Hi, our automation team needs its own mecanum wheel AGV platform: a low, closed base that drives forwards and sideways and turns on the spot between the stations of our trial line. We bolt a different rig on top every few weeks, so the top has to be a plain deck with at least 30 M5 fixing points, and a dropped screw mustn't reach the electrics. We'll assemble about 20 a year ourselves. Aim for €5,000 each in parts and outside work, tooling included.

A rig weighs up to 50 kg, with its centre within 150 mm of the middle and up to 300 mm above the deck. Keep the platform within 700 mm wide and 850 mm long for our aisles, the deck no higher than 220 mm, and the whole thing under 45 kg so two people can lift it. It should do 0.8 m/s and get there in 2 seconds. The hall has 1:12 ramps, door strips 5 mm high and spots where one wheel sits 3 mm low; floors are mopped, not hosed. I want five hours on a charge, on 24 V like the rest of our kit, with 2 A left for the rig. Range sensing all round is for docking only; any safety scanner comes with the rig.

Stopping matters most. Whatever the software is doing, a stop has to halt it within half a metre, and it stays stopped until someone resets it. The rig must be able to add its own stop buttons. It has to hold on a ramp with the power off, and if it dies on the flat we need to push it away by hand. When a drive fails, we want to change it without unbolting the rig.

The designer's answer:

**1. What the hall asks of each wheel**

I size everything at the limits: 45 kg of platform plus 50 kg of rig, 95 kg or 932 N.

- Level start at 0.5 m/s², with a rolling coefficient of 0.05: 47 + 47 = 94 N. At a 72 mm wheel radius that is 1.7 N m a wheel.
- Steady climb at 1:12: 77 + 47 = 124 N, or 2.2 N m a wheel.
- Sideways, roller drag roughly doubles the level figure, to about 3.4 N m while starting.
- Heaviest wheel: 233 N mean, plus 490 × 150/2 × √(1/558² + 1/370²) = 119 N from an offset rig, so 352 N on the level. With the rig's centre 490 mm above the ground, a 1:12 ramp adds about 490 × 490/12/(2 × 370) = 27 N, which the margins below cover.

**2. Keeping four wheels on a floor that isn't flat**

Sideways travel needs grip at all four wheels, and a rigid frame would lift one over a 3 mm dip. Sprung arms at every wheel would cure that with four sets of guides. One free rocker and one fixed axle is simpler, but the fixed axle then takes the rig's whole roll moment: 490 N × 0.15 m = 73.5 N m, or 132 N off its lighter wheel.

I hang each axle's two drives under a rocker and hold the body level on both with four like springs. The lighter wheel of each axle then loses only 66 N.

- Springs of 60 N/mm stand 190 mm from the pivot: 2 × 60,000 × 0.19² = 4,330 N m/rad, or 76 N m per degree and rocker.
- The offset rig leans the body 73.5/152 = 0.5°, a little more with its height. The rockers have 1° each way.
- A 3 mm dip twists the axles by 3/558 rad = 0.31°. Each rocker takes half, which shifts 0.15 × 76/0.558 = 20 N.
- Even with a platform of only 34 kg, the lightest wheel carries about 87 N before that shift.

The rocker is 70 × 25 mm 6061 bar. Its weakest section is at the spring seats: 352 N × 104 mm plus 111 N of side push (8 N m/72 mm) × 100 mm is 47.7 N m, on about 660 mm³, so 72 MPa against 276 at yield. About 25 MPa of it alternates, or 50 at a sharp corner, against a fatigue strength near 97.

**3. Fitting the drives in the width**

Motors beside the axles would need belts, tensioners and more bearings. In line, each drive runs from 13 mm off the centreline to the wheel's screw heads at 306 mm. That is 612 mm overall, so in line wins.

- **Wheels:** 144 mm. At 200 mm the ramp would ask 3.1 N m, above the motor's 3 N m rating. At 100 mm only 29 mm would remain under the gearheads for floor, travel and ground clearance.
- **Motor:** 24 V, 60 W, 24:1 planetary, 3 N m rated and 8 N m peak at 125 rpm, which gives 0.94 m/s.
- **Axle:** 12 mm, 42CrMo4. Ground contact wanders 15 mm outboard, so at the outer bearing's edge it sees 352 × 53 mm + 111 × 72 mm = 26.7 N m. On 168 mm³ that is 159 MPa, reversing every turn. Ordered quenched and tempered, the steel bears about 550 MPa, or near 200 under a pressed-on bearing ring.
- **Bearings:** two 6001-2RS, 30 mm apart. The outer one sees about 1.3 kN, against a static rating near 2.3 kN.
- **Coupling:** Oldham type. A jaw coupling needs the motor to slide inward, and the encoder stands only 3 mm from the pivot post. This one parts straight down.

**4. Forty-eight rollers for the money**

Each wheel has 12 rollers at 45°, in two wheels of each hand set in an X. Ball bearings would mean 96 small ones. Instead a polyamide core runs greased on a plated steel tube, at 352/(7.9 × 44.4) = 1 MPa on average. The core has 1 mm of end float, because polyamide swells on damp floors.

The TPU tread is moulded round the core. At 960 a year it earns a mould, the only one here, which also gives the curve that keeps the wheel round.

**5. A deck that takes rigs and lets nothing through**

A solid 20 mm aluminium deck would weigh 18.5 kg. Pockets 17 mm deep from below bring it to about 8 kg, with a 3 mm skin. The 39 M5 threads sit in the ribs, 12 mm deep and blind. The outer rows are for fixing a rig, not for standing its weight there.

The floor is a 10 mm plate, also pocketed. Fourteen posts tie it to the deck, and 3 mm sheet walls close the sides. The length allowed lets the battery and boards lie in one layer between the axles, so the deck stays at 190 mm.

**6. Changing a drive from below**

Access through the deck would mean taking the rig off. The floor is therefore open under each motor, behind one hatch an axle. With the platform on stands, the coupling's tenon turned upright, and the hatch, two plugs and four screws off, a gearmotor drops out with its bracket. With wheel and motor off, the bearing housing slides inward with its axle and follows.

**7. Stopping without the processor**

- Two loops run through the rig's socket and the two stop buttons, front and rear, which have a contact in each. One feeds the contactor, the other the brakes. Either one also shuts off the motor bridges through plain logic.
- A latch keeps contactor, bridges and brakes off until the reset button is pressed and let go.
- Spring-applied brakes hold 0.27 × 24 = 6.5 N m at each wheel. The ramp asks 77 × 0.072/4 = 1.4 N m.
- A hand-held button on a 2 m lead lifts the brakes for pushing, from the battery or the charger. It is for level floors only. With a switch that stays on, the platform could run away on a ramp, so this one drops the brakes when let go. It plugs into the rear wall in place of a loop plug, without which the contactor stays open.

**8. Supply and cables**

The pack is 25.6 V, 20 Ah: 512 Wh, or 102 W over five hours. Four motors at their 6.5 A limit draw 26 A and the electronics up to 3.9 A, which is only just within the 30 A main fuse. That is a peak: rated driving draws 10 + 3.9 = 13.9 A. Cables along the side walls and the middle run in clips on the posts. Only the gearmotors' leads, for motor, brake and encoder, cross a moving joint, and they move by 2 mm at most.

**Making**

- Routed 6061 plate: deck and floor.
- Laser-cut 5052 sheet: walls, hatches, tray and straps; end walls and straps are also bent.
- Sawn and milled 6061: posts, rockers, brackets; housings milled and bored.
- Turned: axles, hubs, rings, caps, roller cores, tubes and washers. Wheel discs are cut from plate and milled.
- Moulded: roller treads.
- Coiled: rocker springs. Cut from sheet: rubber stops and foam pads.
- Etched and soldered: drive and controller boards.
- Bought: gearmotors with brakes and encoders, couplings, bearings, bushes, battery, switchgear, sensors, computer, connectors and fasteners.

**Assembly**

1. Glue the rubber stops to the floor plate; screw on the posts, and the rockers with their pivot posts.
2. Fit clips, electronics tray, power parts and computer.
3. Fit sensors and controls to the walls, then the walls to the posts.
4. Lift in bearing housings and gearmotors from below; close the hatches.
5. Build the rollers and wheels; fit the wheels in the X pattern.
6. Strap in the battery, lay the harness over it, and connect the battery last.
7. Test the stops with the wheels raised.
8. Stand the springs in the rockers and draw the deck down evenly; they reach 300 N each.

**Check against the brief**

- Width 612 mm of 700, length about 780 mm of 850 over the stop buttons, deck 190 mm of 220: met.
- Mass under 45 kg: to be weighed on the first one. The parts add up to about 38.5 kg, and the larger pack adds at least 4.5 × 12/20 = 2.7 kg, which makes about 41 kg.
- At least 30 M5 points, nothing falling through: met, 39 blind.
- 50 kg rig at its offset: met for lean and static wheel load. A full stop with a tall rig is to be tested; estimated tipping moment 77 N m against 89 N m restoring. Brakes of 0.3 N m would give 64 N m, which gear friction, at an efficiency near 75%, raises to 64/0.75 = 85 N m. They are therefore ordered set to 0.27 N m, for 85 × 0.27/0.3 = 77 N m, and not much lower, or the stop down the ramp outgrows its half metre.
- 0.8 m/s: met, 0.94 m/s. Full speed in 2 s: met forwards; sideways to be tested.
- 1:12 ramp: met on torque going forwards, 2.2 N m against 3 N m rated; grip with an offset rig, and sideways travel on the ramp, to be tested. The latter asks about (124 + 94) × 0.072/4 = 3.9 N m, above the rating, so the motor's maker must say how long it bears that. At the ramp's foot the nose drops 14 mm of the 40 mm clearance.
- 5 mm strips: to be tested. The heaviest wheel needs 352 N × 26 mm = 9.2 N m, from its own 8 N m and the other axle's push. Sideways: missed, as the rollers' fingers pass only 3.7 mm above the floor. Either the team agrees to cross strips head-on only, which is still to be asked, or fingers and rollers must change.
- 3 mm dips: met for contact, as the lightest wheel keeps 87 − 20 = 67 N. A sideways start asks at least 3.4/0.072 = 47 N of it, a grip of 0.7 where about 0.6 can be counted on, so it may slip there: to be tested, and the start made gentler if it does.
- Mopped floors: to be tested. The slots round the axles are open, so no hosing.
- Five hours: missed, both with a rig's full 2 A, half of the 102 W, and without it (163 − 51 = 112 W): all electronics take 3.9 × 25.6 = 100 W, and steady rolling 47 × 0.8 = 38 W at the wheels, or 38/(0.75 × 0.8) = 63 W from the pack, through motors and gears. The pack must grow beyond 163 × 5/25.6 = 32 Ah, at a cost in room and weight, and be tested on the real duty. On its present base it would stand 85 × 32/20 = 136 mm tall, with only 125 mm up to the deck, so it must spread sideways; where the fuses and the return bar then go is still open.
- 24 V, 2 A for the rig: met on current, with two cores a pole. On charge the pack reaches 29.2 V, above the 28.8 V that 24 V controls usually allow, so the rig's supply must be regulated, or cut off then.
- Range sensing: ten sensors, for docking only; coverage to be tested.
- Stop within 0.5 m: to be tested; estimated 0.43 m down the ramp with the eased brakes. The leading pair alone gives 2 × 0.27 × 24/0.072 = 180 N, less the ramp's 77 N, so 95 kg at 0.94 m/s need 95 × 0.94²/(2 × 103) = 0.41 m, and 0.02 m pass before the brakes grip.
- Stays stopped until reset, rig adds stop buttons: the circuit provides for both; to be tested on each platform. A stop button on the rear wall alone would be out of reach from the front, so the front wall has one too. Each rig must bring buttons within reach from the sides.
- Holds on a ramp unpowered: met on brake torque; grip to be tested.
- Pushed by hand: possible on the level while the battery or the charger can feed the brake release; the push it takes is to be tested. For an empty pack far from an outlet there is a battery-fed charger, bought with the first platform, like the hand-held button, and kept with it beside the line.
- Drive change with the rig on: missed for a drive that has jammed with its tenon askew, which won't drop out; met while the drive can still be turned. For a jammed one, a key must reach the gearmotor's four flange screws, to turn it whole; room for that is to be worked out. The platform must be raised on stands, since a 42 mm gearhead can't come out through 40 mm of ground clearance. With a rig on it weighs up to 95 kg, so toe jacks that fit under those 40 mm raise it; they too are bought with the first platform. Changing the battery or a drive board still needs the deck off. For a failed board the need is therefore missed too, until the boards get an opening of their own.
- €5,000: not costed; quotes for parts, outside work and the mould must settle it before release. In-line drives, plain roller bearings, bar and sheet parts and a single mould serve it.

**What must change before release**

The model that follows has no larger pack, no way for the key to the flange screws, no opening for the drive boards, and no regulator or cut-off for the rig's supply on charge. All four hold up its release, and so does the open question of crossing strips sideways.

design.py (build123d, millimetres) builds the pieces and their assembly, and ends with product, the parts list, where each made piece names the folder of its shop programs. Its other words: bodies: what moves as one, the first standing still; joins: how the copies of a body hold; joints: a tree, each at 0 in the pose drawn; stops: copies that meet at the end of a range; rolls: how it runs on the floor; springs: their two ends; cables: drawn only; order: each copy with the way it comes from, and how far; show: about six seconds of the product at work; along: threaded on before the wire is fixed; carries: the load of its use; yearly: how many are made in a year; spec: the ratings, loads, sizes and flows of such a product; drives: what moves each axis; tools: tool points with their payload. Part 1 of 3:

FILE: design.py
"""Mecanum wheel AGV platform: an eight-sided body on four separately driven wheels. The front is toward -y."""

import math

from build123d import *


# ---------------------------------------------------------------- body
LENGTH, WIDTH, CORNER = 700, 500, 60
CLEARANCE = 40
FLOOR_T, WALL_H, DECK_T = 10, 120, 20
DECK_EDGE_R = 3
FLOOR_Z = CLEARANCE + FLOOR_T
DECK_Z = FLOOR_Z + WALL_H
TOP_Z = DECK_Z + DECK_T
MID_Z = FLOOR_Z + WALL_H / 2
WALL_T, WALL_BEND_R, WALL_PLAY = 3, 4, 0.8
WING = 83  # a corner facet, from its bend to its free edge
SIDE_WALL_L = 577
WALL_ROWS = (-55, 0, 55)  # screws, from the wall's middle
PORT_Z, FACET_PORT_Z, FACET_PORT_AT, SIDE_PORT_Y = 147, 142, 47, 140
PORT_HOLE = 14.5  # for M14 x 1, with room for the paint
AXLE_HOLE, AXLE_SLOT = 21, 29  # room for the rockers' travel, and for their yaw in the play of post and bushes

POST, WIDE_POST, PIVOT_POST = 20, 30, 40
SEAT_DEPTH, SEAT_R = 2, 4  # posts and drives stand in seats
POST_L = WALL_H + 2 * SEAT_DEPTH
SPIGOT_L, SPIGOT_STEP, SPIGOT_PLAY, DECK_PLAY = 2.5, 0.5, 0.1, 0.5  # a post's milled ends: the floor's seat locates and clocks it
POST_RELIEF, POST_THREAD = 11, 25  # the M6 threads begin past the wall screws
SECOND_COLUMN = 10
END_POST_X, END_POST_Y = 177, LENGTH / 2 - WALL_T - POST / 2
SIDE_POST_X, SIDE_POST_Y = WIDTH / 2 - WALL_T - POST / 2, 268
CENTRE_POST_Y = 180
REAR_POST_X, REAR_POST_Y = 91, 288
SIDES = (-1, 1)
CORNERS = [(-1, -1), (1, -1), (1, 1), (-1, 1)]
POSTS = [  # x, y, and the way that the wall screws face
    *[(sx * END_POST_X, sy * END_POST_Y, 90 * sy) for sx, sy in CORNERS],
    *[(sx * SIDE_POST_X, 0, 90 - 90 * sx) for sx in SIDES],
    *[(sx * REAR_POST_X, REAR_POST_Y, 90) for sx in SIDES],
]
POST_SPOTS = [(sx * SIDE_POST_X, sy * SIDE_POST_Y) for sx, sy in CORNERS] + [(x, y) for x, y, _ in POSTS]
DECK_SCREWS = POST_SPOTS + [(0, sy * CENTRE_POST_Y) for sy in SIDES]  # the last two go into the pivot posts
SIDE_SCREWS = [(y, z) for y in (-SIDE_POST_Y - SECOND_COLUMN, -SIDE_POST_Y, 0, SIDE_POST_Y, SIDE_POST_Y + SECOND_COLUMN) for z in WALL_ROWS]
END_SCREWS = [(sx * END_POST_X, z) for sx in SIDES for z in WALL_ROWS]

FIVE, FOUR, TWO = (-175, -75, 0, 75, 175), (-175, -75, 75, 175), (-175, 175)
PAYLOAD_ROWS = {-310: FIVE, -250: FOUR, -175: FOUR, -100: FIVE, 0: FIVE, 100: FIVE, 175: FOUR, 250: TWO, 310: FIVE}
PAYLOAD_HOLES = [(x, y) for y, row in PAYLOAD_ROWS.items() for x in row]  # M5
PAYLOAD_THREAD = 12  # blind, in the ribs, so that nothing falls on the electrics
POCKET_R, DECK_POCKET_DEPTH = 10, 17
DECK_BAYS = [  # from x, to x, from y, to y in a quarter of the deck, between its ribs
    (12, 69, 4, 176), (12, 69, 184, 340), (81, 169, 4, 176), (81, 169, 184, 274), (81, 163, 302, 340), (181, 240, 14, 168), (181, 240, 202, 254),
]
DECK_POCKETS = [(sx * (x0 + x1) / 2, sy * (y0 + y1) / 2, x1 - x0, y1 - y0) for sx, sy in CORNERS for x0, x1, y0, y1 in DECK_BAYS]

# ---------------------------------------------------------------- wheel
WHEELBASE, TRACK, WHEEL_R = 370, 558, 72
WHEEL_PHASE = 10
WHEEL_NAMES = ["front right", "front left", "rear left", "rear right"]
HANDS = [-sx * sy for sx, sy in CORNERS]  # two wheels of each hand in an X, which sideways travel needs, rather than one hand all round
ROLLERS, ROLLER_ANGLE = 12, 45
ROLLER_D, TREAD_L, TREAD_EDGE_R = 22, 44, 1.5  # tread of 95 Shore A
ROLLER_CIRCLE_R = WHEEL_R - ROLLER_D / 2
SEAM_AT, SEAM_W = 3, 0.6  # a fine line round each end of the tread
FINGER_GAP, FINGER_T, FINGER_W, FINGER_TAPER = 48, 3, 9, 4  # the tips stay 3.7 under the treads, clear of a sill's edge
FINGER_L, FINGER_HOLE = 26, 4.2  # its root lies inside the disc
FINGER_ROOT_W = FINGER_W / math.cos(math.radians(FINGER_TAPER)) + 2 * FINGER_L * math.tan(math.radians(FINGER_TAPER))
ROLLER_PLAY = 0.2  # a roller slips between the fingers' unpainted faces, and its screw then springs them on to the washers
CORE_FLOAT = 1  # dry; the polyamide grows by 0.35 in room air and 0.5 on wet floors, and warmth and the screw take 0.1 more
WASHER_D, WASHER_T, WASHER_LEAD = 11, 1.2, 0.7
SLEEVE_L, SLEEVE_PRESS = 4, 0.03  # each washer has a sleeve that is pressed into the tube, so a roller is handled as one part
TUBE_D, TUBE_BORE, TUBE_L = 7.9, 6, FINGER_GAP - ROLLER_PLAY - 2 * WASHER_T  # the core runs greased on it
CORE_D, CORE_BORE, CORE_L = 12, 8, TUBE_L - CORE_FLOAT
RIB_D, RIB_W, RIB_PITCH, RIBS = 14, 3, 8, 5  # the tread bonds to the polyamide core, and these ribs take the thrust as well
RIB_SPOTS = [(k - (RIBS - 1) / 2) * RIB_PITCH for k in range(RIBS)]
DISC_D, DISC_T, DISC_GAP, DISC_BORE = 90, 12, 24, 16
WINDOW_D, WINDOW_CIRCLE, WINDOWS = 22, 50, 3
DISC_SCREW_CIRCLE, DISC_SCREWS = 22, 6
PILOT_D, PILOT_DEPTH, PILOT_PLAY = 80, 2, 0.1
HUB_L = DISC_GAP + 2 * PILOT_DEPTH
HUB_THREAD = 8
DOWEL_D, DOWEL_L, DOWEL_X, DOWEL_HOLE, DOWEL_DEPTH = 4, 35, -30, 4.1, 4
CAP_D, CAP_L = 15.5, DISC_T - PILOT_DEPTH
LEAD = 0.5  # lead-in chamfers

# ---------------------------------------------------------------- drive, along the axle from the robot's middle
SHAFT_D, SHAFT_PLAY, COLLAR_D = 12, 0.04, 15
JOURNAL_D = SHAFT_D + 0.01  # ground to m5 for the bearings
KEY_W, KEY_SEAT, KEYWAY_TO = 4, 2.5, 7.8  # DIN 6885
WHEEL_KEY_L, COUPLING_KEY_L = 20, 12
BEARING_D, BEARING_W, BEARING_RING_D = 28, 8, 17.1  # 6001-2RS
INNER_BEARING_X, OUTER_BEARING_X = 203, 233
BORE_CLIP_T, BORE_GROOVE_D, BORE_GROOVE_W = 1.2, 29.4, 1.3  # DIN 472
SHAFT_CLIP_T, SHAFT_GROOVE_D, SHAFT_GROOVE_W = 1, 11.5, 1.1  # DIN 471
HUB_X = TRACK / 2 - HUB_L / 2
RING_X = OUTER_BEARING_X + BEARING_W
RING_D, RING_L = CAP_D, HUB_X - RING_X
AXLE_X, AXLE_L, AXLE_THREAD = 186, 106, 11
SEAT_PLAY = 0.2  # housing and bracket line up against one wall of their seat
AXIS_H = WHEEL_R - FLOOR_Z + SEAT_DEPTH
HOUSING_X, HOUSING_L, HOUSING_W, HOUSING_TOP, HOUSING_CUT = 202, 43, 38, 19, 7
FOOT_W, FOOT_T, FOOT_R, FOOT_SCREW_Y = 64, 9, 5, 25
HOUSING_SCREWS = [(x, sy * FOOT_SCREW_Y) for x in (9, HOUSING_L - 9) for sy in SIDES]
BRACKET_L, BRACKET_H, BRACKET_T, BRACKET_CUT = 38, 48, 6, 12  # from an angle 50 x 40 x 8, milled square outside
BRACKET_GAP, BRACKET_GAP_FROM, BRACKET_GAP_R = 34, 18, 9  # the foot is forked, and so drops past the coupling
BRACKET_SCREWS = [(x, sy * FOOT_SCREW_Y) for x in (16, 30) for sy in SIDES]
COUPLING_D, COUPLING_HUB_L, SLIDER_L = 30, 14, 8  # an Oldham coupling: it parts across the axle, so a motor drops out without sliding inward
TENON_W, TENON_L, SLIDER_BORE = 8, 3.3, 10
TENON_TURN = 90 - WHEEL_PHASE  # from a hub's keyway, which may lie at any angle to it; the motors' tenons stand upright
MOTOR_SHAFT_L, MOTOR_SHAFT_IN = 25, 8
MOTOR_X = AXLE_X - SLIDER_L - MOTOR_SHAFT_L
GEARHEAD_D, GEARHEAD_L, MOTOR_D, MOTOR_L, ENCODER_D, ENCODER_L = 42, 39, 40, 67, 36, 14
BRAKE_D, BRAKE_L = 40, 20  # spring-applied, on the motor's shaft, between motor and encoder
MOTOR_PILOT_D, MOTOR_PILOT_L, MOTOR_CIRCLE, MOTOR_THREAD = 28, 2, 35, 8
MOTOR_LEAD_AT, ENCODER_AT, LEAD_TOP = GEARHEAD_L + MOTOR_L - 10, GEARHEAD_L + MOTOR_L + BRAKE_L, 25

# ---------------------------------------------------------------- rockers: each axle's drives hang under one, so that all four wheels bear on an uneven floor
# Four like springs hold the body level on them, and so share its roll moment evenly between the axles. With 50 kg 150 off the middle and 300 above the deck
# it leans 0.55 degrees and the lightest wheel carries 92 N; none lifts under a push of 178 N, against 167 N of a rated start and 72 N of a ramp of 1:12.
# A floor that is 3 out of plane under one wheel shifts 20 N between the diagonals.
ROCKER_Y, ROCKER_Z = WHEELBASE / 2, WHEEL_R + AXIS_H - SEAT_DEPTH
ROCKER_L, ROCKER_W, ROCKER_H = 2 * (HOUSING_X + HOUSING_L), 70, 25  # flat bar
ROCKER_SWING = 1  # degrees each way
TROUGH_FROM, TROUGH_W, TROUGH_DEPTH, STEP_FROM, STEP_DEPTH = 28, 58, 15, 190, 9  # the ends step down under the cables
PIVOT_D, PIVOT_H, PIVOT_PLAY = 10, 13, 0.03  # ISO 7379 shoulder screw
PIVOT_Z = ROCKER_Z + PIVOT_H
PIVOT_WASHER_D, PIVOT_WASHER_T = 20, 2  # ISO 7089
PIVOT_FLATS, FLAT_L, FLAT_R = 39, 24, 6  # the bushes' flanges lie on two flats, milled in one set-up to +-0.02
BUSH_D, BUSH_L, BUSH_FLANGE_D, BUSH_T = 12, 12, 18, 1
SHIM_D, SHIM_T, BUSH_FLOAT = 16, 0.5, 0.1  # DIN 988, one at each flange, picked in steps of 0.1 so that 0.05 to 0.15 of float is left
OPENING_L, OPENING_W, OPENING_R = 30, PIVOT_FLATS + 2 * (BUSH_T + SHIM_T) + BUSH_FLOAT, 5.5  # for the pivot post
PIVOT_FEET = (-12, 12)  # the post's two floor screws
PIVOT_CLIP_Y, PIVOT_CLIP_Z = 10, 45  # from the post's middle
SPRING_X, SPRING_D, SPRING_WIRE, SPRING_COILS, SPRING_PRELOAD = 190, 26, 4.5, 7, 5  # 60 N/mm, from rocker to deck; the deck's screws draw them to 300 N
SPRING_SEAT_D, SPRING_SEAT_DEPTH, SPRING_LEAD = SPRING_D + 1, 4, 1
SPRING_Z = ROCKER_Z + ROCKER_H - TROUGH_DEPTH - SPRING_SEAT_DEPTH
SPRING_L = DECK_Z + SPRING_SEAT_DEPTH - SPRING_Z
SPRING_SPOTS = [(sx * SPRING_X, sy * ROCKER_Y) for sx, sy in CORNERS]
WELL_FROM, WELL_TO, WELL_W, WELL_DEPTH = 176, 246, 68, 6  # in the floor, under each bearing housing
BUFFER, BUFFER_R, BUFFER_T, BUFFER_X = 24, 3, 5, 218  # rubber stops under the bearing housings
BAY_FROM, BAY_TO, ACCESS_HOLE = 12, 197, 10  # the floor is open under each motor and each housing screw: a drive is changed from below, with deck and walls on
AXLE_DRAW = 100  # without wheel and motor, a bearing housing slides inward this far with its axle, and drops out too
HATCH_L, HATCH_W, HATCH_R = 488, 90, 8  # one under each axle, of the walls' sheet
HATCH_SCREWS = [(x, sy * 40) for x in (-230, -100, 100, 230) for sy in SIDES]

# ---------------------------------------------------------------- electrics
BATTERY_X, BATTERY_Y, BATTERY_H, BATTERY_AT = 250, 140, 85, 60
BATTERY_R, POLE_X, POLE_D, POLE_H, CHARGE_PORT_Y = 8, 100, 12, 9, 40
FLOOR_POCKET_DEPTH, BATTERY_PLAY = 5, 0.5
BATTERY_Z = FLOOR_Z - FLOOR_POCKET_DEPTH
BATTERY_TOP = BATTERY_Z + BATTERY_H
PAD, PAD_R, PAD_T, PAD_SQUEEZE, PAD_Y = 25, 3, 5, 1.5, 54  # four foam pads under the straps, drawn at their free thickness, hold the pack in its pocket
STRAP_X, STRAP_W, STRAP_T, STRAP_R, STRAP_PLAY, STRAP_FOOT = 60, 25, 2, 2, 1, 18
STRAP_SPAN = BATTERY_Y + 2 * STRAP_PLAY
STRAP_H = BATTERY_TOP + PAD_T - PAD_SQUEEZE - FLOOR_Z
STRAP_SCREW_Y = STRAP_SPAN / 2 + STRAP_FOOT - 7
STRAP_SCREWS = [(sx * STRAP_X, BATTERY_AT + sy * STRAP_SCREW_Y) for sx, sy in CORNERS]
TRAY_X, TRAY_Y, TRAY_T, TRAY_R, TRAY_AT = 430, 116, 2, 6, -92
TRAY_SCREWS = [(x, sy * 51) for x in (-206, -83, 83, 206) for sy in SIDES]
STANDOFF_D, STANDOFF_L = 4.2, 8
BOARD_T, BOARD_R, BOARD_HOLE, BOARD_EDGE = 1.6, 3, 3.2, 5
BOARD_Z = FLOOR_Z + STANDOFF_L
DRIVE_BOARD, DRIVE_BOARD_X, CONTROLLER = (90, 80), 145, (150, 90)
HEAT_PAD, HEAT_PAD_Y = (30, 14, 7), 23  # from under each bridge to the tray; drawn at its free thickness, squeezed by 1
CONNECTORS = {  # ways, pitch, width, depth, height, pin, hole; JST XH and VH, Amass XT; each duty has a kind of its own
    **{f"XH{n}": (n, 2.5, 2.5 * n + 2.4, 5.8, 7, 0.64, 0.95) for n in (2, 3, 4, 6, 8, 10, 11, 12)},
    **{f"VH{n}": (n, 3.96, round(3.96 * n, 1), 8.5, 11, 1.5, 1.7) for n in (2, 3)},
    "XT30": (2, 5, 10.2, 5.2, 10, 1.6, 1.8), "XT60": (2, 7.2, 15.5, 8.2, 16, 4.3, 4.5),
}
SOCKET_WALL, SOCKET_FLOOR, PLUG_RISE, PIN_L = 0.8, 2, 3, 3.2
DRIVE_SOCKETS = {  # supply, two motors, signals, braking resistor
    "J1": ("XT60", 38, 0, 90), "J2": ("XT30", 0, 34, 0), "J3": ("XT30", 0, -34, 180), "J4": ("XH12", -39, 0, 90), "J5": ("VH3", 11.5, -1, 90),
}
SENSOR_SOCKET_Y = (26, 13, 0, -13, -26)
CONTROLLER_SOCKETS = {  # ten sensors, four encoders with brakes, two drive boards, stop buttons and lamp, coil, supply, computer, payload, rear panel
    **{f"J{1 + k + 5 * i}": ("XH3", sx * 69, y, 90) for i, sx in enumerate(SIDES) for k, y in enumerate(SENSOR_SOCKET_Y)},
    **{f"J{11 + k}": ("XH6", sx * 54, sy * 39, 0) for k, (sx, sy) in enumerate(CORNERS)},
    **{f"J{15 + i}": ("XH12", sx * 56, 0, 90) for i, sx in enumerate(SIDES)},
    "J17": ("XH11", -28, 39, 0), "J18": ("XH2", 30, 39, 0), "J19": ("VH2", 36, -38, 0), "J20": ("XH4", -30, -39, 0), "J21": ("XH8", -4, -39, 0), "J22": ("XH10", 4, 39, 0),
}
COMPUTER, COMPUTER_AT, COMPUTER_HOLES, SPACER_L, SPACER_STUD, AERIAL_SOCKET_X = (85, 56), (-50, -278), (58, 49), 10, 6, 25
FLANGE_T = 4  # mounting flanges of the power parts
POWER_PARTS = {  # x, y, turn, distance between its two screws
    "Main fuse": (150, 108, 90, 56), "Logic fuse": (150, 22, 90, 56), "Release fuse": (224, 64, 90, 56), "Contactor": (190, 64, 90, 52),
    "Return bar": (-155, 60, 90, 84), "Converter": (58, -278, 90, 72),
}
RESISTOR, RESISTOR_X, RESISTOR_PITCH, RESISTOR_LEAD_AT = (50, 26, 15), 231, 62, -18  # beside each drive board, on the floor plate, which takes its heat
FUSE_H, CONTACTOR_H, CONTACTOR_D, BAR_H, CONVERTER_H, STUD_H, STUD_PITCH, BAR_PITCH = 22, 46, 38, 14, 24, 8, 22, 16
SENSOR_BEZEL_D, SENSOR_BEZEL_T = 17, 0.6
SENSOR_D, SENSOR_THREAD, SENSOR_L = 14, 12, 26
STOP_X, SWITCH_X, INLET_X = -135, 48, 135  # on the rear wall; the front wall has a stop button at STOP_X too
STOP_HOLE, SWITCH_HOLE, SWITCH_PITCH, INLET_HOLE = 22.5, 12, 48, 16.5  # IEC 60947-5-1, cam switch and GX16, with room for the paint
LAMP_X, PAYLOAD_X, NETWORK_X = -92, -55, -20  # on the rear wall, with the aerial over the payload socket
LAMP_HOLE, OUTLET_HOLE, AERIAL_HOLE = 10.5, 16.5, 12.5  # M10, M16 for M12 sockets to IEC 61076-2-101, and M12, with room for the paint
LAMP_DEPTH, OUTLET_FACE, OUTLET_DEPTH, OUTLET_MATE, AERIAL_DEPTH = 22, 4, 19, 8.5, 14
STOP_DEPTH, STOP_BLOCK_L, SWITCH_BODY, SWITCH_BASE, SWITCH_STAGE, INLET_DEPTH = 47, 38, 58, 22, 13, 12
RESET_HOLE, RESET_BARREL, RESET_THREAD_L, RESET_NUT, RESET_DEPTH, RESET_TAB_L = 16.5, 16, 15, 18, 26, 7  # the reset button, over the charge socket
RESET_HEAD, RESET_HEAD_H, RESET_CAP, RESET_RAISE, RESET_TRAVEL = 18, 2, 12, 0.3, 2.5
RELEASE_Z = 75  # the socket for the hand-held brake release, under the charge socket
UNIT_PANEL = 2  # the panel for which the reset button's nut is drawn
CLIP_D, CLIP_T, CLIP_W, CLIP_SCREW_AT = 15, 1.4, 12, 15.5
CLIP_GRIP = 2 * CLIP_T + 0.2
SPINE_Z = MID_Z + PIVOT_CLIP_Z - CLIP_SCREW_AT
FLOOR_POCKETS = [  # x, y, width, length: the battery's seat, then those that save weight
    (0, BATTERY_AT, BATTERY_X + 2 * BATTERY_PLAY, BATTERY_Y + 2 * BATTERY_PLAY), (0, TRAY_AT, 390, 84), (0, 280, 146, 100),
    *[(sx * 163, sy * 268, 106, 80) for sx, sy in CORNERS],
]

THREADS = {2.5: (0.45, 2.05), 3: (0.5, 2.5), 4: (0.7, 3.3), 5: (0.8, 4.2), 6: (1, 5)}  # pitch, tap drill
CLEAR = {3: 3.4, 4: 4.5, 5: 5.5, 6: 6.6}
SINK = 2.24  # head of an ISO 10642 screw, in diameters
UP, DOWN = (Align.CENTER, Align.CENTER, Align.MIN), (Align.CENTER, Align.CENTER, Align.MAX)


def xyz(place):
    return tuple(place.position)


def board_holes(size):
    return [(sx * (size[0] / 2 - BOARD_EDGE), sy * (size[1] / 2 - BOARD_EDGE)) for sx, sy in CORNERS]


def drilled_depth(size, thread):
    return thread + 3 * THREADS[size][0]


def post_seats(play):
    """x, y, width and length of the seat of each post."""
    posts = [(x, y, POST) for x, y, _ in POSTS] + [(sx * SIDE_POST_X, sy * (SIDE_POST_Y + (WIDE_POST - POST) / 2), WIDE_POST) for sx, sy in CORNERS]
    return [(x, y, POST - 2 * SPIGOT_STEP + play, width - 2 * SPIGOT_STEP + play) for x, y, width in posts + [(0, sy * ROCKER_Y, PIVOT_POST) for sy in SIDES]]


def drive_place(sx, sy):
    """On a wheel's axis in the middle of the robot, with x outward."""
    return Pos(0, sy * WHEELBASE / 2, WHEEL_R) * Rot(0, 0, 90 - 90 * sx)


def roller_place(hand, k):
    """The middle of a roller in its wheel, with x outward and z along the roller."""
    return Rot(0, 0, k * 360 / ROLLERS) * Pos(ROLLER_CIRCLE_R, 0, 0) * Rot(-hand * ROLLER_ANGLE, 0, 0)


def finger_place(hand, k):
    """The inner face of a finger on its disc, with z along the roller."""
    return Pos(0, 0, -DISC_GAP / 2) * roller_place(hand, k) * Pos(0, 0, FINGER_GAP / 2)


def facet_port(sx):
    """A port on the outer face of an end wall's wing, with z outward."""
    run = FACET_PORT_AT * math.cos(math.radians(45))
    return Plane((sx * (WIDTH / 2 - CORNER + run), run, FACET_PORT_Z - MID_Z), z_dir=(sx, -1, 0)).location


POWER_PLACES = {name: Pos(x, y, FLOOR_Z) * Rot(0, 0, turn) for name, (x, y, turn, _) in POWER_PARTS.items()}
RESISTORS = [Pos(sx * RESISTOR_X, TRAY_AT, FLOOR_Z) * Rot(0, 0, 90) for sx in SIDES]
FLANGES = [(POWER_PLACES[name], part[3]) for name, part in POWER_PARTS.items()] + [(place, RESISTOR_PITCH) for place in RESISTORS]
POWER_SCREWS = [xyz(place * Pos(s * pitch / 2, 0))[:2] for place, pitch in FLANGES for s in SIDES]
SPACER_SPOTS = [(COMPUTER_AT[0] + sx * COMPUTER_HOLES[0] / 2, COMPUTER_AT[1] + sy * COMPUTER_HOLES[1] / 2) for sx, sy in CORNERS]
SEAT_W = FOOT_W + SEAT_PLAY
SEAT_SCREWS = [(sx * (start + x), y) for sx in SIDES for start, spots in ((HOUSING_X, HOUSING_SCREWS), (MOTOR_X, BRACKET_SCREWS)) for x, y in spots]
WELLS, BAYS = ([(sx * (start + end) / 2, sy * ROCKER_Y, end - start, WELL_W) for sx, sy in CORNERS] for start, end in ((WELL_FROM, WELL_TO), (BAY_FROM, BAY_TO)))
ACCESS_SPOTS = [(sx * (HOUSING_X + x), sy * ROCKER_Y + y) for sx, sy in CORNERS for x, y in HOUSING_SCREWS]
HATCH_SPOTS = [(x, sy * ROCKER_Y + y) for sy in SIDES for x, y in HATCH_SCREWS]
TROUGHS = [(sx * (TROUGH_FROM + ROCKER_L / 2 + POCKET_R) / 2, 0, ROCKER_L / 2 + POCKET_R - TROUGH_FROM, TROUGH_W) for sx in SIDES]  # they run out at the ends
FLOOR_SCREWS = POST_SPOTS + [(0, sy * ROCKER_Y + y) for sy in SIDES for y in PIVOT_FEET]
FLOOR_THREADS = {5: STRAP_SCREWS, 4: [(x, y + TRAY_AT) for x, y in TRAY_SCREWS] + POWER_SCREWS, 3: HATCH_SPOTS, 2.5: SPACER_SPOTS}
STANDOFF_SPOTS = [(cx + x, y) for cx, size in ((-DRIVE_BOARD_X, DRIVE_BOARD), (DRIVE_BOARD_X, DRIVE_BOARD), (0, CONTROLLER)) for x, y in board_holes(size)]
REAR_HOLES = [  # x as the rear wall sees it, z, diameter
    (-STOP_X, 0, STOP_HOLE), (-INLET_X, 0, INLET_HOLE), (-INLET_X, PORT_Z - MID_Z, RESET_HOLE), (-SWITCH_X, 0, SWITCH_HOLE),
    (-INLET_X, RELEASE_Z - MID_Z, OUTLET_HOLE),
    (-LAMP_X, 0, LAMP_HOLE), (-PAYLOAD_X, 0, OUTLET_HOLE), (-NETWORK_X, 0, OUTLET_HOLE), (-PAYLOAD_X, PORT_Z - MID_Z, AERIAL_HOLE),
    *[(-SWITCH_X + sx * SWITCH_PITCH / 2, sz * SWITCH_PITCH / 2, CLEAR[4]) for sx, sz in CORNERS],
]
AXLE_KEYS = [(COUPLING_HUB_L / 2, COUPLING_KEY_L), (TRACK / 2 - AXLE_X, WHEEL_KEY_L)]  # middle, length


# ================================================================ made pieces
def octagon():
    with BuildSketch() as outline:
        Rectangle(WIDTH, LENGTH)
        chamfer(outline.vertices(), CORNER)
    return outline.sketch


def rounded_pockets(pockets, radius, z):
    with BuildSketch(Plane.XY.offset(z)) as outlines:
        for x, y, w, h in pockets:
            with Locations((x, y)):
                RectangleRounded(w, h, radius)
    return outlines.sketch


def spring_seat():
    with BuildPart() as seat:
        Cylinder(SPRING_SEAT_D / 2, SPRING_SEAT_DEPTH, align=DOWN)
        Cone(SPRING_SEAT_D / 2, SPRING_SEAT_D / 2 + SPRING_LEAD, SPRING_LEAD, align=DOWN)
    return seat.part


def make_deck():
    """Of the same metal as the frame, so that both grow alike with heat."""
    outline, pockets, seats = octagon(), rounded_pockets(DECK_POCKETS, POCKET_R, 0), rounded_pockets(post_seats(DECK_PLAY), SEAT_R, 0)
    seat = spring_seat()
    with BuildPart() as deck:
        extrude(outline, DECK_T)
        fillet(deck.edges().group_by(Axis.Z)[-1], DECK_EDGE_R)
        extrude(pockets, DECK_POCKET_DEPTH, mode=Mode.SUBTRACT)
        extrude(seats, SEAT_DEPTH, mode=Mode.SUBTRACT)
        with Locations(*[Pos(x, y) * Rot(180, 0, 0) for x, y in SPRING_SPOTS]):
            add(seat, mode=Mode.SUBTRACT)
        with Locations(Plane.XY.offset(DECK_T)):
            with Locations(*PAYLOAD_HOLES):
                Hole(5 / 2, PAYLOAD_THREAD)
                Hole(THREADS[5][1] / 2, drilled_depth(5, PAYLOAD_THREAD))
            with Locations(*DECK_SCREWS):
                CounterSinkHole(CLEAR[6] / 2, SINK * 6 / 2, counter_sink_angle=90)
    return deck.part


def make_floor_plate():
    outline, seats = octagon(), rounded_pockets(post_seats(SPIGOT_PLAY), SEAT_R, FLOOR_T)
    pockets, wells, bays = (rounded_pockets(spots, BATTERY_R + BATTERY_PLAY, FLOOR_T) for spots in (FLOOR_POCKETS, WELLS, BAYS))
    with BuildPart() as plate:
        extrude(outline, FLOOR_T)
        extrude(pockets, -FLOOR_POCKET_DEPTH, mode=Mode.SUBTRACT)
        extrude(wells, -WELL_DEPTH, mode=Mode.SUBTRACT)
        extrude(bays, -FLOOR_T, mode=Mode.SUBTRACT)
        extrude(seats, -SEAT_DEPTH, mode=Mode.SUBTRACT)
        with Locations(*ACCESS_SPOTS):
            Hole(ACCESS_HOLE / 2)
        for size, spots in FLOOR_THREADS.items():
            with Locations(*spots):
                Hole(size / 2)
        with Locations(*[Pos(x, y) * Rot(180, 0, 0) for x, y in FLOOR_SCREWS]):
            CounterSinkHole(CLEAR[6] / 2, SINK * 6 / 2, counter_sink_angle=90)
    return plate.part


def make_drive_hatch():
    """The outer face lies on z = WALL_T."""
    with BuildPart() as hatch:
        with BuildSketch():
            RectangleRounded(HATCH_L, HATCH_W, HATCH_R)
        extrude(amount=WALL_T)
        with Locations(*[(x, y, WALL_T) for x, y in HATCH_SCREWS]):
            CounterSinkHole(CLEAR[3] / 2, SINK * 3 / 2, counter_sink_angle=90)
    return hatch.part


def make_side_wall():
    """The outer face lies on z = WALL_T; x runs along the robot and y up."""
    with BuildPart() as wall:
        with BuildSketch():
            Rectangle(SIDE_WALL_L, WALL_H - WALL_PLAY)
            with Locations(*[(s * SIDE_PORT_Y, PORT_Z - MID_Z) for s in SIDES]):
                Circle(PORT_HOLE / 2, mode=Mode.SUBTRACT)
            with Locations(*[(s * WHEELBASE / 2, WHEEL_R - MID_Z) for s in SIDES]):
                SlotOverall(AXLE_SLOT, AXLE_HOLE, rotation=90, mode=Mode.SUBTRACT)
        extrude(amount=WALL_T)
        with Locations(*[(x, y, WALL_T) for x, y in SIDE_SCREWS]):
            CounterSinkHole(CLEAR[3] / 2, SINK * 3 / 2, counter_sink_angle=90)
    return wall.part


def end_wall(holes):
    """The outer face lies on y = 0, and both wings are bent toward +y."""
    half, run = WIDTH / 2 - CORNER, WING * math.cos(math.radians(45))
    mitre, step = WALL_T * math.tan(math.radians(22.5)), WALL_T * math.cos(math.radians(45))
    with BuildPart() as wall:
        with BuildSketch() as section:
            with BuildLine():
                Polyline((-half - run, run), (-half, 0), (half, 0), (half + run, run), (half + run - step, run + step),
                         (half - mitre, WALL_T), (mitre - half, WALL_T), (step - half - run, run + step), close=True)
            make_face()
            fillet(section.vertices().group_by(Axis.Y)[1], WALL_BEND_R)
            fillet(section.vertices().group_by(Axis.Y)[0], WALL_BEND_R + WALL_T)
        extrude(amount=(WALL_H - WALL_PLAY) / 2, both=True)
        with Locations(*[facet_port(sx) for sx in SIDES]):
            Hole(PORT_HOLE / 2, 2 * WALL_T)
        with Locations(Plane.XZ):
            for x, z, d in [(0, PORT_Z - MID_Z, PORT_HOLE), *holes]:
                with Locations((x, z)):
                    Hole(d / 2, 2 * WALL_T)
            with Locations(*END_SCREWS):
                CounterSinkHole(CLEAR[3] / 2, SINK * 3 / 2, 2 * WALL_T, 90)
    return wall.part


def make_front_wall():
    return end_wall([(STOP_X, 0, STOP_HOLE)])


def make_rear_wall():
    return end_wall(REAR_HOLES)


WALL_THREAD, CLIP_THREAD = 7, 9


def post_bar(width, middle, heads, feet):
    """Upright about half its height, with a spigot at each end; heads and feet: the y of its M6 threads."""
    with BuildPart() as bar:
        with BuildSketch(), Locations((0, middle)):
            RectangleRounded(POST - 2 * SPIGOT_STEP, width - 2 * SPIGOT_STEP, SEAT_R)
        extrude(amount=POST_L / 2, both=True)
        chamfer(bar.edges().group_by(Axis.Z)[0] + bar.edges().group_by(Axis.Z)[-1], LEAD)
        with Locations((0, middle)):
            Box(POST, width, POST_L - 2 * SPIGOT_L)
        with Locations(*[Pos(0, y, POST_L / 2) for y in heads], *[Pos(0, y, -POST_L / 2) * Rot(180, 0, 0) for y in feet]):
            Hole(CLEAR[6] / 2, POST_RELIEF)
            Hole(6 / 2, POST_THREAD)
            Hole(THREADS[6][1] / 2, drilled_depth(6, POST_THREAD))
    return bar.part


def post(width, columns):
    """The wall lies on +x, and a cable clip on -x."""
    blank = post_bar(width, (width - POST) / 2, [0], [0])
    with BuildPart() as bar:
        add(blank)
        with Locations(Plane.YZ.offset(POST / 2)), Locations(*[(y, z) for y in columns for z in WALL_ROWS]):
            Hole(3 / 2, WALL_THREAD)
            Hole(THREADS[3][1] / 2, drilled_depth(3, WALL_THREAD))
        with Locations(Pos(-POST / 2, 0, 0) * Rot(0, -90, 0)):
            Hole(5 / 2, CLIP_THREAD)
            Hole(THREADS[5][1] / 2, POST - drilled_depth(3, WALL_THREAD))
    return bar.part


def make_post():
    return post(POST, [0])


def make_wide_post():
    return post(WIDE_POST, [0, SECOND_COLUMN])


def make_pivot_post():
    """The rocker's pivot runs through it along y, and a cable clip lies on -x."""
    blank = post_bar(PIVOT_POST, 0, [CENTRE_POST_Y - ROCKER_Y], PIVOT_FEET)
    with BuildPart() as bar:
        add(blank)
        with BuildSketch(Plane.YZ), Locations(*[(s * (PIVOT_FLATS / 2 + FLAT_R), PIVOT_Z - MID_Z) for s in SIDES]):
            SlotCenterToCenter(FLAT_L, 2 * FLAT_R, rotation=90)
        extrude(amount=POST / 2, both=True, mode=Mode.SUBTRACT)
        with Locations(*[Pos(0, s * PIVOT_FLATS / 2, PIVOT_Z - MID_Z) * Rot(-90 * s, 0, 0) for s in SIDES]):
            CounterSinkHole(BUSH_D / 2, BUSH_D / 2 + BUSH_T, PIVOT_POST, 90)
        with Locations(Pos(-POST / 2, PIVOT_CLIP_Y, PIVOT_CLIP_Z) * Rot(0, -90, 0)):
            Hole(5 / 2, CLIP_THREAD)
            Hole(THREADS[5][1] / 2, drilled_depth(5, CLIP_THREAD))
    return bar.part


def make_rocker():
    """Along x, with its underside on z = 0; the drives' seat runs from end to end."""
    troughs, seat = rounded_pockets(TROUGHS, POCKET_R, ROCKER_H), spring_seat()
    with BuildPart() as rocker:
        Box(ROCKER_L, ROCKER_W, ROCKER_H, align=UP)
        Box(ROCKER_L, SEAT_W, SEAT_DEPTH, align=UP, mode=Mode.SUBTRACT)
        extrude(troughs, -TROUGH_DEPTH, mode=Mode.SUBTRACT)
        with Locations(*[(s * (STEP_FROM + ROCKER_L / 2) / 2, 0, ROCKER_H) for s in SIDES]):
            Box(ROCKER_L / 2 - STEP_FROM, ROCKER_W, STEP_DEPTH, align=DOWN, mode=Mode.SUBTRACT)
        with BuildSketch():
            RectangleRounded(OPENING_L, OPENING_W, OPENING_R)
        extrude(amount=ROCKER_H, mode=Mode.SUBTRACT)
        with Locations(*[(s * SPRING_X, 0, ROCKER_H - TROUGH_DEPTH) for s in SIDES]):
            add(seat, mode=Mode.SUBTRACT)
        with Locations(*SEAT_SCREWS):
            Hole(5 / 2)
        with Locations(Pos(0, ROCKER_W / 2, PIVOT_H) * Rot(-90, 0, 0)):
            CounterSinkHole(PIVOT_D / 2, PIVOT_D / 2 + LEAD, ROCKER_W, 90)
    return rocker.part


def make_rocker_spring():
    with BuildPart() as spring:
        Cylinder(SPRING_D / 2, SPRING_L, align=UP)
        Hole(SPRING_D / 2 - SPRING_WIRE)
    return spring.part


def make_rocker_buffer():
    with BuildPart() as buffer:
        with BuildSketch():
            RectangleRounded(BUFFER, BUFFER, BUFFER_R)
        extrude(amount=BUFFER_T)
    return buffer.part


BORE_GROOVES = (OUTER_BEARING_X - BORE_GROOVE_W - HOUSING_X, OUTER_BEARING_X + BEARING_W - HOUSING_X)


def make_bearing_housing():
    """The bore runs along x from the inner face."""
    with BuildPart() as housing:
        with BuildSketch(Plane.XY.offset(-AXIS_H)):
            RectangleRounded(HOUSING_L, FOOT_W, FOOT_R, align=(Align.MIN, Align.CENTER))
        extrude(amount=FOOT_T)
        with BuildSketch(Plane.YZ) as block:
            with Locations((0, -AXIS_H)):
                Rectangle(HOUSING_W, AXIS_H + HOUSING_TOP, align=(Align.CENTER, Align.MIN))
            chamfer(block.vertices().group_by(Axis.Y)[-1], HOUSING_CUT)
            Circle(BEARING_D / 2, mode=Mode.SUBTRACT)
        extrude(amount=HOUSING_L)
        chamfer(housing.edges().filter_by(GeomType.CIRCLE).sort_by(SortBy.RADIUS)[-2:], LEAD)
        with BuildSketch(*[Plane.YZ.offset(x) for x in BORE_GROOVES]):
            Circle(BORE_GROOVE_D / 2)
        extrude(amount=BORE_GROOVE_W, mode=Mode.SUBTRACT)
        with Locations(*HOUSING_SCREWS):
            Hole(CLEAR[5] / 2)
    return housing.part


def make_motor_bracket():
    """The gearhead lies against x = 0."""
    with BuildPart() as bracket:
        with BuildSketch(Plane.YZ) as upright:
            with Locations((0, -AXIS_H)):
                Rectangle(FOOT_W, BRACKET_H, align=(Align.CENTER, Align.MIN))
            chamfer(upright.vertices().group_by(Axis.Y)[-1], BRACKET_CUT)
            Circle(MOTOR_PILOT_D / 2, mode=Mode.SUBTRACT)
            with PolarLocations(MOTOR_CIRCLE / 2, 4, 45):
                Circle(CLEAR[4] / 2, mode=Mode.SUBTRACT)
        extrude(amount=BRACKET_T)
        chamfer(bracket.edges().group_by(Axis.X)[0].filter_by(GeomType.CIRCLE).sort_by(SortBy.RADIUS)[-1], LEAD)
        with BuildSketch(Plane.XY.offset(-AXIS_H)):
            Rectangle(BRACKET_L, FOOT_W, align=(Align.MIN, Align.CENTER))
            with Locations((BRACKET_GAP_FROM, 0)):
                RectangleRounded(BRACKET_L, BRACKET_GAP, BRACKET_GAP_R, align=(Align.MIN, Align.CENTER), mode=Mode.SUBTRACT)
            with Locations(*BRACKET_SCREWS):
                Circle(CLEAR[5] / 2, mode=Mode.SUBTRACT)
        extrude(amount=BRACKET_T)
    return bracket.part


INNER_SEAT, OUTER_SEAT = INNER_BEARING_X - AXLE_X, OUTER_BEARING_X - AXLE_X


def make_axle():
    """From the coupling's end at z = 0 to the wheel's."""
    free, seat, collar, groove = (SHAFT_D - SHAFT_PLAY) / 2, JOURNAL_D / 2, COLLAR_D / 2, SHAFT_GROOVE_D / 2
    with BuildPart() as axle:
        with BuildSketch(Plane.XZ):
            with BuildLine():
                Polyline((0, 0), (free - LEAD, 0), (free, LEAD), (free, INNER_SEAT - SHAFT_GROOVE_W), (groove, INNER_SEAT - SHAFT_GROOVE_W),
                         (groove, INNER_SEAT), (seat, INNER_SEAT), (seat, INNER_SEAT + BEARING_W), (collar, INNER_SEAT + BEARING_W),
                         (collar, OUTER_SEAT), (seat, OUTER_SEAT), (seat, OUTER_SEAT + BEARING_W), (free, OUTER_SEAT + BEARING_W),
                         (free, AXLE_L - LEAD), (free - LEAD, AXLE_L), (0, AXLE_L), close=True)
            make_face()
        revolve()
        with Locations((0, 0, AXLE_L)):
            CounterSinkHole(5 / 2, 5 / 2 + LEAD, AXLE_THREAD, 90)
            Hole(THREADS[5][1] / 2, drilled_depth(5, AXLE_THREAD))
        with BuildSketch(Plane.YZ.offset(SHAFT_D / 2 - KEY_SEAT)):
            for at, length in AXLE_KEYS:
                with Locations((0, at)):
                    SlotOverall(length, KEY_W, rotation=90)
        extrude(amount=KEY_W, mode=Mode.SUBTRACT)
    return axle.part


SMALL_LEAD = 0.3


def make_locating_ring():
    with BuildPart() as ring:
        Cylinder(RING_D / 2, RING_L, align=UP)
        Hole(SHAFT_D / 2)
        chamfer(ring.edges().filter_by(GeomType.CIRCLE), SMALL_LEAD)
    return ring.part


def make_end_cap():
    with BuildPart() as cap:
        Cylinder(CAP_D / 2, CAP_L, align=UP)
        chamfer(cap.edges().filter_by(GeomType.CIRCLE), SMALL_LEAD)
        with Locations((0, 0, CAP_L)):
            CounterSinkHole(CLEAR[5] / 2, SINK * 5 / 2, counter_sink_angle=90)
    return cap.part


def make_wheel_hub():
    with BuildPart() as hub:
        Cylinder((PILOT_D - PILOT_PLAY) / 2, HUB_L)
        Hole(SHAFT_D / 2)
        chamfer(hub.edges().filter_by(GeomType.CIRCLE), LEAD)
        Box(KEYWAY_TO, KEY_W, HUB_L, align=(Align.MIN, Align.CENTER, Align.CENTER), mode=Mode.SUBTRACT)
        with PolarLocations(WINDOW_CIRCLE / 2, WINDOWS):
            Hole(WINDOW_D / 2)
        with Locations((DOWEL_X, 0)):
            Hole(DOWEL_D / 2)
        with Locations(Pos(0, 0, HUB_L / 2), Pos(0, 0, -HUB_L / 2) * Rot(180, 0, 0)), PolarLocations(DISC_SCREW_CIRCLE / 2, DISC_SCREWS, 180 / DISC_SCREWS):
            Hole(3 / 2, HUB_THREAD)
            Hole(THREADS[3][1] / 2, drilled_depth(3, HUB_THREAD))
    return hub.part


def wheel_disc(hand):
    """The hub's side lies on z = 0. Each finger stands square to its roller."""
    taper = math.radians(FINGER_TAPER)
    tip_x, tip_y = FINGER_W / 2 * math.sin(taper), FINGER_W / 2 * math.cos(taper)
    with BuildSketch() as finger:
        with BuildLine():
            Polyline((tip_x, tip_y), (-FINGER_L, FINGER_ROOT_W / 2), (-FINGER_L, -FINGER_ROOT_W / 2), (tip_x, -tip_y))
            ThreePointArc((tip_x, -tip_y), (FINGER_W / 2, 0), (tip_x, tip_y))
        make_face()
        Circle(FINGER_HOLE / 2, mode=Mode.SUBTRACT)
    with BuildPart() as disc:
        Cylinder(DISC_D / 2, DISC_T, align=UP)
        with BuildSketch(*[finger_place(hand, k) for k in range(ROLLERS)]):
            add(finger.sketch)
        extrude(amount=FINGER_T)
        Hole(PILOT_D / 2, PILOT_DEPTH)
        chamfer(disc.edges().group_by(Axis.Z)[0].sort_by(SortBy.RADIUS)[0], LEAD)
        Hole(DISC_BORE / 2)
        with PolarLocations(WINDOW_CIRCLE / 2, WINDOWS):
            Hole(WINDOW_D / 2)
        with PolarLocations(DISC_SCREW_CIRCLE / 2, DISC_SCREWS, 180 / DISC_SCREWS):
            Hole(CLEAR[3] / 2)
        with Locations((DOWEL_X, 0)):
            Hole(DOWEL_HOLE / 2, PILOT_DEPTH + DOWEL_DEPTH)
    return disc.part


def make_left_wheel_disc():
    return wheel_disc(-1)


def make_right_wheel_disc():
    return wheel_disc(1)


def tread_radius(z):
    """The roller's radius, z from its middle, that keeps the wheel's outline round."""
    sine, cosine = math.sin(math.radians(ROLLER_ANGLE)), math.cos(math.radians(ROLLER_ANGLE))
    turn = 0
    for _ in range(20):
        turn += (z - ROLLER_CIRCLE_R * cosine**2 / sine * math.tan(turn) - WHEEL_R * sine * math.sin(turn)) / (2 * WHEEL_R)
    return math.hypot(1, cosine * math.tan(turn)) * (WHEEL_R * math.cos(turn) - ROLLER_CIRCLE_R)


def make_roller_tread():
    end, seam = tread_radius(TREAD_L / 2), TREAD_L / 2 - SEAM_AT
    with BuildPart() as tread:
        with BuildSketch(Plane.XZ) as section:
            with BuildLine():
                ThreePointArc((end, -TREAD_L / 2), (ROLLER_D / 2, 0), (end, TREAD_L / 2))
                Polyline((end, TREAD_L / 2), (0, TREAD_L / 2), (0, -TREAD_L / 2), (end, -TREAD_L / 2))
            make_face()
            fillet(section.vertices().group_by(Axis.X)[-1], TREAD_EDGE_R)
            with Locations(*[(tread_radius(seam), s * seam) for s in SIDES]):
                Circle(SEAM_W / 2, mode=Mode.SUBTRACT)
        revolve()
        Hole(CORE_D / 2)
        with Locations(*[(0, 0, z) for z in RIB_SPOTS]):
            Cylinder(RIB_D / 2, RIB_W, mode=Mode.SUBTRACT)
    return tread.part


def make_roller_core():
    with BuildPart() as core:
        Cylinder(CORE_D / 2, CORE_L)
        with Locations(*[(0, 0, z) for z in RIB_SPOTS]):
            Cylinder(RIB_D / 2, RIB_W)
        Hole(CORE_BORE / 2)
        chamfer(core.edges().filter_by(GeomType.CIRCLE).sort_by(SortBy.RADIUS)[:2], SMALL_LEAD)
    return core.part


def make_roller_tube():
    with BuildPart() as tube:
        Cylinder(TUBE_D / 2, TUBE_L)
        chamfer(tube.edges().filter_by(GeomType.CIRCLE), SMALL_LEAD)
        Hole(TUBE_BORE / 2)
    return tube.part


def make_roller_washer():
    """The tube's end lies on z = 0. The chamfered rim leads the roller in between the fingers."""
    with BuildPart() as washer:
        Cylinder(WASHER_D / 2, WASHER_T, align=UP)
        chamfer(washer.edges().group_by(Axis.Z)[-1], WASHER_LEAD)
        Cylinder((TUBE_BORE + SLEEVE_PRESS) / 2, SLEEVE_L, align=DOWN)
        chamfer(washer.edges().group_by(Axis.Z)[0], SMALL_LEAD)
        with Locations((0, 0, WASHER_T)):
            CounterSinkHole(FINGER_HOLE / 2, FINGER_HOLE / 2 + LEAD, counter_sink_angle=90)
    return washer.part


def make_battery_strap():
    """A hat along y, with its feet on z = 0."""
    leg, foot = (STRAP_SPAN + STRAP_T) / 2, STRAP_SPAN / 2 + STRAP_FOOT
    low, high = STRAP_T / 2, STRAP_H + STRAP_T / 2
    with BuildPart() as strap:
        with BuildLine(Plane.YZ) as path:
            FilletPolyline((-foot, low), (-leg, low), (-leg, high), (leg, high), (leg, low), (foot, low), radius=STRAP_R + STRAP_T / 2)
        with BuildSketch(Plane.XZ.offset(foot)):
            Rectangle(STRAP_W, STRAP_T, align=(Align.CENTER, Align.MIN))
        sweep(path=path.line)
        with Locations(*[(0, s * STRAP_SCREW_Y) for s in SIDES]):
            Hole(CLEAR[5] / 2)
    return strap.part


def make_battery_pad():
    with BuildPart() as pad:
        with BuildSketch():
            RectangleRounded(PAD, PAD, PAD_R)
        extrude(amount=PAD_T)
    return pad.part


def make_electronics_tray():
    with BuildPart() as tray:
        with BuildSketch():
            RectangleRounded(TRAY_X, TRAY_Y, TRAY_R)
            with Locations(*TRAY_SCREWS):
                Circle(CLEAR[4] / 2, mode=Mode.SUBTRACT)
            with Locations(*STANDOFF_SPOTS):
                Circle(STANDOFF_D / 2, mode=Mode.SUBTRACT)
        extrude(amount=TRAY_T)
    return tray.part

def circuit_board(size, sockets):
    with BuildPart() as board:
        with BuildSketch():
            RectangleRounded(*size, BOARD_R)
            with Locations(*board_holes(size)):
                Circle(BOARD_HOLE / 2, mode=Mode.SUBTRACT)
            for kind, x, y, turn in sockets.values():
                ways, pitch, *_, hole = CONNECTORS[kind]
                with Locations(Pos(x, y) * Rot(0, 0, turn)), GridLocations(pitch, 0, ways, 1):
                    Circle(hole / 2, mode=Mode.SUBTRACT)
        extrude(amount=BOARD_T)
    return board.part


def make_drive_board():
    return circuit_board(DRIVE_BOARD, DRIVE_SOCKETS)


def make_controller_board():
    return circuit_board(CONTROLLER, CONTROLLER_SOCKETS)


# ================================================================ standard parts
CAP_HEADS = {2.5: (4.5, 2), 3: (5.5, 2.5), 4: (7, 3), 5: (8.5, 4)}  # ISO 4762: head, key
BUTTON_HEADS = {3: (5.7, 1.65, 2), 4: (7.6, 2.2, 2.5), 5: (9.5, 2.75, 3)}  # ISO 7380: head, height, key
SUNK_KEYS = {3: 2, 5: 3, 6: 4}  # ISO 10642


def screw(head, size, length, key, depth):
    """head: its outline, from the axis at the top down to the shank."""
    tip = 0.1 * size
    with BuildPart() as bolt:
        with BuildSketch(Plane.XZ):
            with BuildLine():
                Polyline(*head, (size / 2, tip - length), (size / 2 - tip, -length), (0, -length), close=True)
            make_face()
        revolve()
        with BuildSketch(Plane.XY.offset(head[0][1])):
            RegularPolygon(key / 2, 6, major_radius=False)
        extrude(amount=-depth, mode=Mode.SUBTRACT)
    return bolt.part


def make_cap_screw(size, length):
    head, key = CAP_HEADS[size]
    return screw([(0, size), (0.45 * head, size), (head / 2, 0.9 * size), (head / 2, 0), (size / 2, 0)], size, length, key, 0.55 * size)


def make_button_screw(size, length):
    head, high, key = BUTTON_HEADS[size]
    return screw([(0, high), (0.22 * head, high), (0.4 * head, 0.6 * high), (head / 2, 0.15 * high), (head / 2, 0), (size / 2, 0)], size, length, key, 0.6 * high)


def make_sunk_screw(size, length):
    return screw([(0, 0), (SINK * size / 2, 0), (size / 2, (1 - SINK) * size / 2)], size, length, SUNK_KEYS[size], 0.42 * size)


def make_set_screw():
    return screw([(0, 0), (1.6, 0), (2, -0.4)], 4, 8, 2, 2.5)


def make_hexagon(flats, high, bore):
    with BuildPart() as nut:
        Cylinder(0.58 * flats, high, align=UP)
        chamfer(nut.edges().filter_by(GeomType.CIRCLE), min(0.06 * flats, high / 4))
        with BuildSketch():
            RegularPolygon(flats / 2, 6, major_radius=False)
            Circle(bore / 2, mode=Mode.SUBTRACT)
        extrude(amount=high, mode=Mode.INTERSECT)
    return nut.part


LOCKNUTS = {4: (7, 3.2, 5), 8: (13, 6.8, 9.2)}  # ISO 10511: flats, hexagon's height, height


def make_locknut(size):
    flats, body, high = LOCKNUTS[size]
    hexagon = make_hexagon(flats, body, size)
    with BuildPart() as nut:
        Cylinder(0.47 * flats, high, align=UP)
        fillet(nut.edges().group_by(Axis.Z)[-1], 0.8)
        add(hexagon)
        Hole(size / 2)
    return nut.part


def make_pivot_screw():
    """The head stands on z = 0, and the shoulder is as long as the rocker is wide."""
    with BuildPart() as bolt:
        Cylinder(8, 7, align=UP)
        Cylinder((PIVOT_D - PIVOT_PLAY) / 2, ROCKER_W, align=DOWN)
        Cylinder(4, ROCKER_W + 13, align=DOWN)
        chamfer(bolt.edges().group_by(Axis.Z)[0] + bolt.edges().group_by(Axis.Z)[-1], 0.7)
        with BuildSketch(Plane.XY.offset(7)):
            RegularPolygon(5 / 2, 6, major_radius=False)
        extrude(amount=-4.2, mode=Mode.SUBTRACT)
    return bolt.part


def make_pivot_bush():
    with BuildPart() as bush:
        Cylinder(BUSH_D / 2, BUSH_L - BUSH_T, align=DOWN)
        chamfer(bush.edges().group_by(Axis.Z)[0], SMALL_LEAD)
        Cylinder(BUSH_FLANGE_D / 2, BUSH_T, align=UP)
        Hole(PIVOT_D / 2)
    return bush.part


def make_heat_pad():
    with BuildPart() as pad:
        Box(*HEAT_PAD, align=UP)
    return pad.part


def make_ring(outside, bore, high):
    with BuildPart() as ring:
        Cylinder(outside / 2, high, align=UP)
        Hole(bore / 2)
    return ring.part


def make_bearing_outer_ring():
    with BuildPart() as ring:
        Cylinder(BEARING_D / 2, BEARING_W, align=UP)
        chamfer(ring.edges().filter_by(GeomType.CIRCLE), 0.3)
        with Locations(Pos(0, 0, BEARING_W), Rot(180, 0, 0)):
            Hole(11.8, 0.3)  # the seals lie below the rings
        Hole(BEARING_RING_D / 2 + 0.05)
    return ring.part


def make_dowel():
    with BuildPart() as dowel:
        Cylinder(DOWEL_D / 2, DOWEL_L, align=UP)
        chamfer(dowel.edges().filter_by(GeomType.CIRCLE), 0.4)
    return dowel.part


def make_key(length):
    with BuildPart() as key:
        with BuildSketch():
            SlotOverall(length, KEY_W)
        extrude(amount=KEY_W)
        chamfer(key.edges().group_by(Axis.Z)[0] + key.edges().group_by(Axis.Z)[-1], 0.2)
    return key.part


def make_bore_circlip():
    outer, back, lug, gap = BORE_GROOVE_D / 2, 2.9, 4.8, 5.4
    with BuildPart() as ring:
        with BuildSketch():
            Circle(outer)
            with Locations((0, -0.2 * back)):
                Circle(outer - 0.8 * back, mode=Mode.SUBTRACT)
            with Locations((0, -outer)):
                Rectangle(gap + 8, 2 * lug + 1)
            Circle(outer, mode=Mode.INTERSECT)
            Rectangle(gap, 2 * outer, align=(Align.CENTER, Align.MAX), mode=Mode.SUBTRACT)
            with Locations(*[(s * (gap / 2 + 2), 3.5 - outer) for s in SIDES]):
                Circle(1, mode=Mode.SUBTRACT)
        extrude(amount=BORE_CLIP_T)
    return ring.part


def make_shaft_circlip():
    inner, back, lug, gap = SHAFT_GROOVE_D / 2, 1.8, 3.3, 3.3
    with BuildPart() as ring:
        with BuildSketch():
            with Locations((0, 0.2 * back)):
                Circle(inner + 0.8 * back)
            Rectangle(gap + 2 * lug, inner + lug, align=(Align.CENTER, Align.MAX))
            Circle(inner + lug, mode=Mode.INTERSECT)
            Circle(inner, mode=Mode.SUBTRACT)
            Rectangle(gap, 2 * (inner + lug), align=(Align.CENTER, Align.MAX), mode=Mode.SUBTRACT)
            with Locations(*[(s * (gap + lug) / 2, -inner - 0.8) for s in SIDES]):
                Circle(0.85, mode=Mode.SUBTRACT)
        extrude(amount=SHAFT_CLIP_T)
    return ring.part


def make_spacer():
    hexagon = make_hexagon(5, SPACER_L, 2.5)
    with BuildPart() as spacer:
        add(hexagon)
        with Locations((0, 0, -SPACER_STUD)):
            Cylinder(2.5 / 2, SPACER_L, align=UP)
    return spacer.part


def make_cable_clip():
    """The cables run along y above the origin, and the screw stands at +x."""
    loop, bend, end = (CLIP_D + CLIP_T) / 2, 1 + CLIP_T / 2, CLIP_SCREW_AT + CLIP_W / 2
    middle, upper = loop + CLIP_T / 2, CLIP_GRIP - CLIP_T / 2
    fall = math.asin((middle - upper - bend) / (loop + bend))
    knee = (loop + bend) * math.cos(fall)
    with BuildPart() as band:
        with BuildLine(Plane.XZ) as path:
            Line((end, CLIP_T / 2), (0, CLIP_T / 2))
            CenterArc((0, middle), loop, -90, -270 - math.degrees(fall))
            CenterArc((knee, upper + bend), bend, 180 - math.degrees(fall), 90 + math.degrees(fall))
            Line((knee, upper), (end, upper))
        with BuildSketch(Plane((end, 0, CLIP_T / 2), x_dir=(0, 1, 0), z_dir=(-1, 0, 0))):
            Rectangle(CLIP_W, CLIP_T)
        sweep(path=path.line)
        with Locations((CLIP_SCREW_AT, 0)):
            Hole(5.3 / 2)
        fillet(band.edges().filter_by(Axis.Z).group_by(Axis.X)[-1], 0.4 * CLIP_W)
    return band.part


# ================================================================ bought units
def make_gearhead():
    with BuildPart() as head:
        Cylinder(GEARHEAD_D / 2, GEARHEAD_L, align=DOWN)
        Cylinder((MOTOR_PILOT_D - SHAFT_PLAY) / 2, MOTOR_PILOT_L, align=UP)
        chamfer(head.edges().group_by(Axis.Z)[0] + head.edges().group_by(Axis.Z)[-1], 0.4)
        Hole(SHAFT_D / 2 + 0.05, MOTOR_SHAFT_IN)
        with PolarLocations(MOTOR_CIRCLE / 2, 4, 45):
            Hole(4 / 2, MOTOR_THREAD)
    return head.part


def make_motor():
    with BuildPart() as motor:
        with Locations((0, 0, -GEARHEAD_L)):
            Cylinder(MOTOR_D / 2, MOTOR_L, align=DOWN)
        fillet(motor.edges().group_by(Axis.Z)[0], 1.2)
        with Locations((0, 0, -MOTOR_LEAD_AT)):
            Box(LEAD_TOP, 8, 12, align=(Align.MAX, Align.CENTER, Align.CENTER))  # its keyed two-pin plug
    return motor.part


def make_brake():
    with BuildPart() as brake:
        with Locations((0, 0, -ENCODER_AT)):
            Cylinder(BRAKE_D / 2, BRAKE_L, align=UP)
            Box(LEAD_TOP, 12, 4, align=(Align.MAX, Align.CENTER, Align.MIN))  # its side of the six-pin plug that it shares with the encoder
    return brake.part
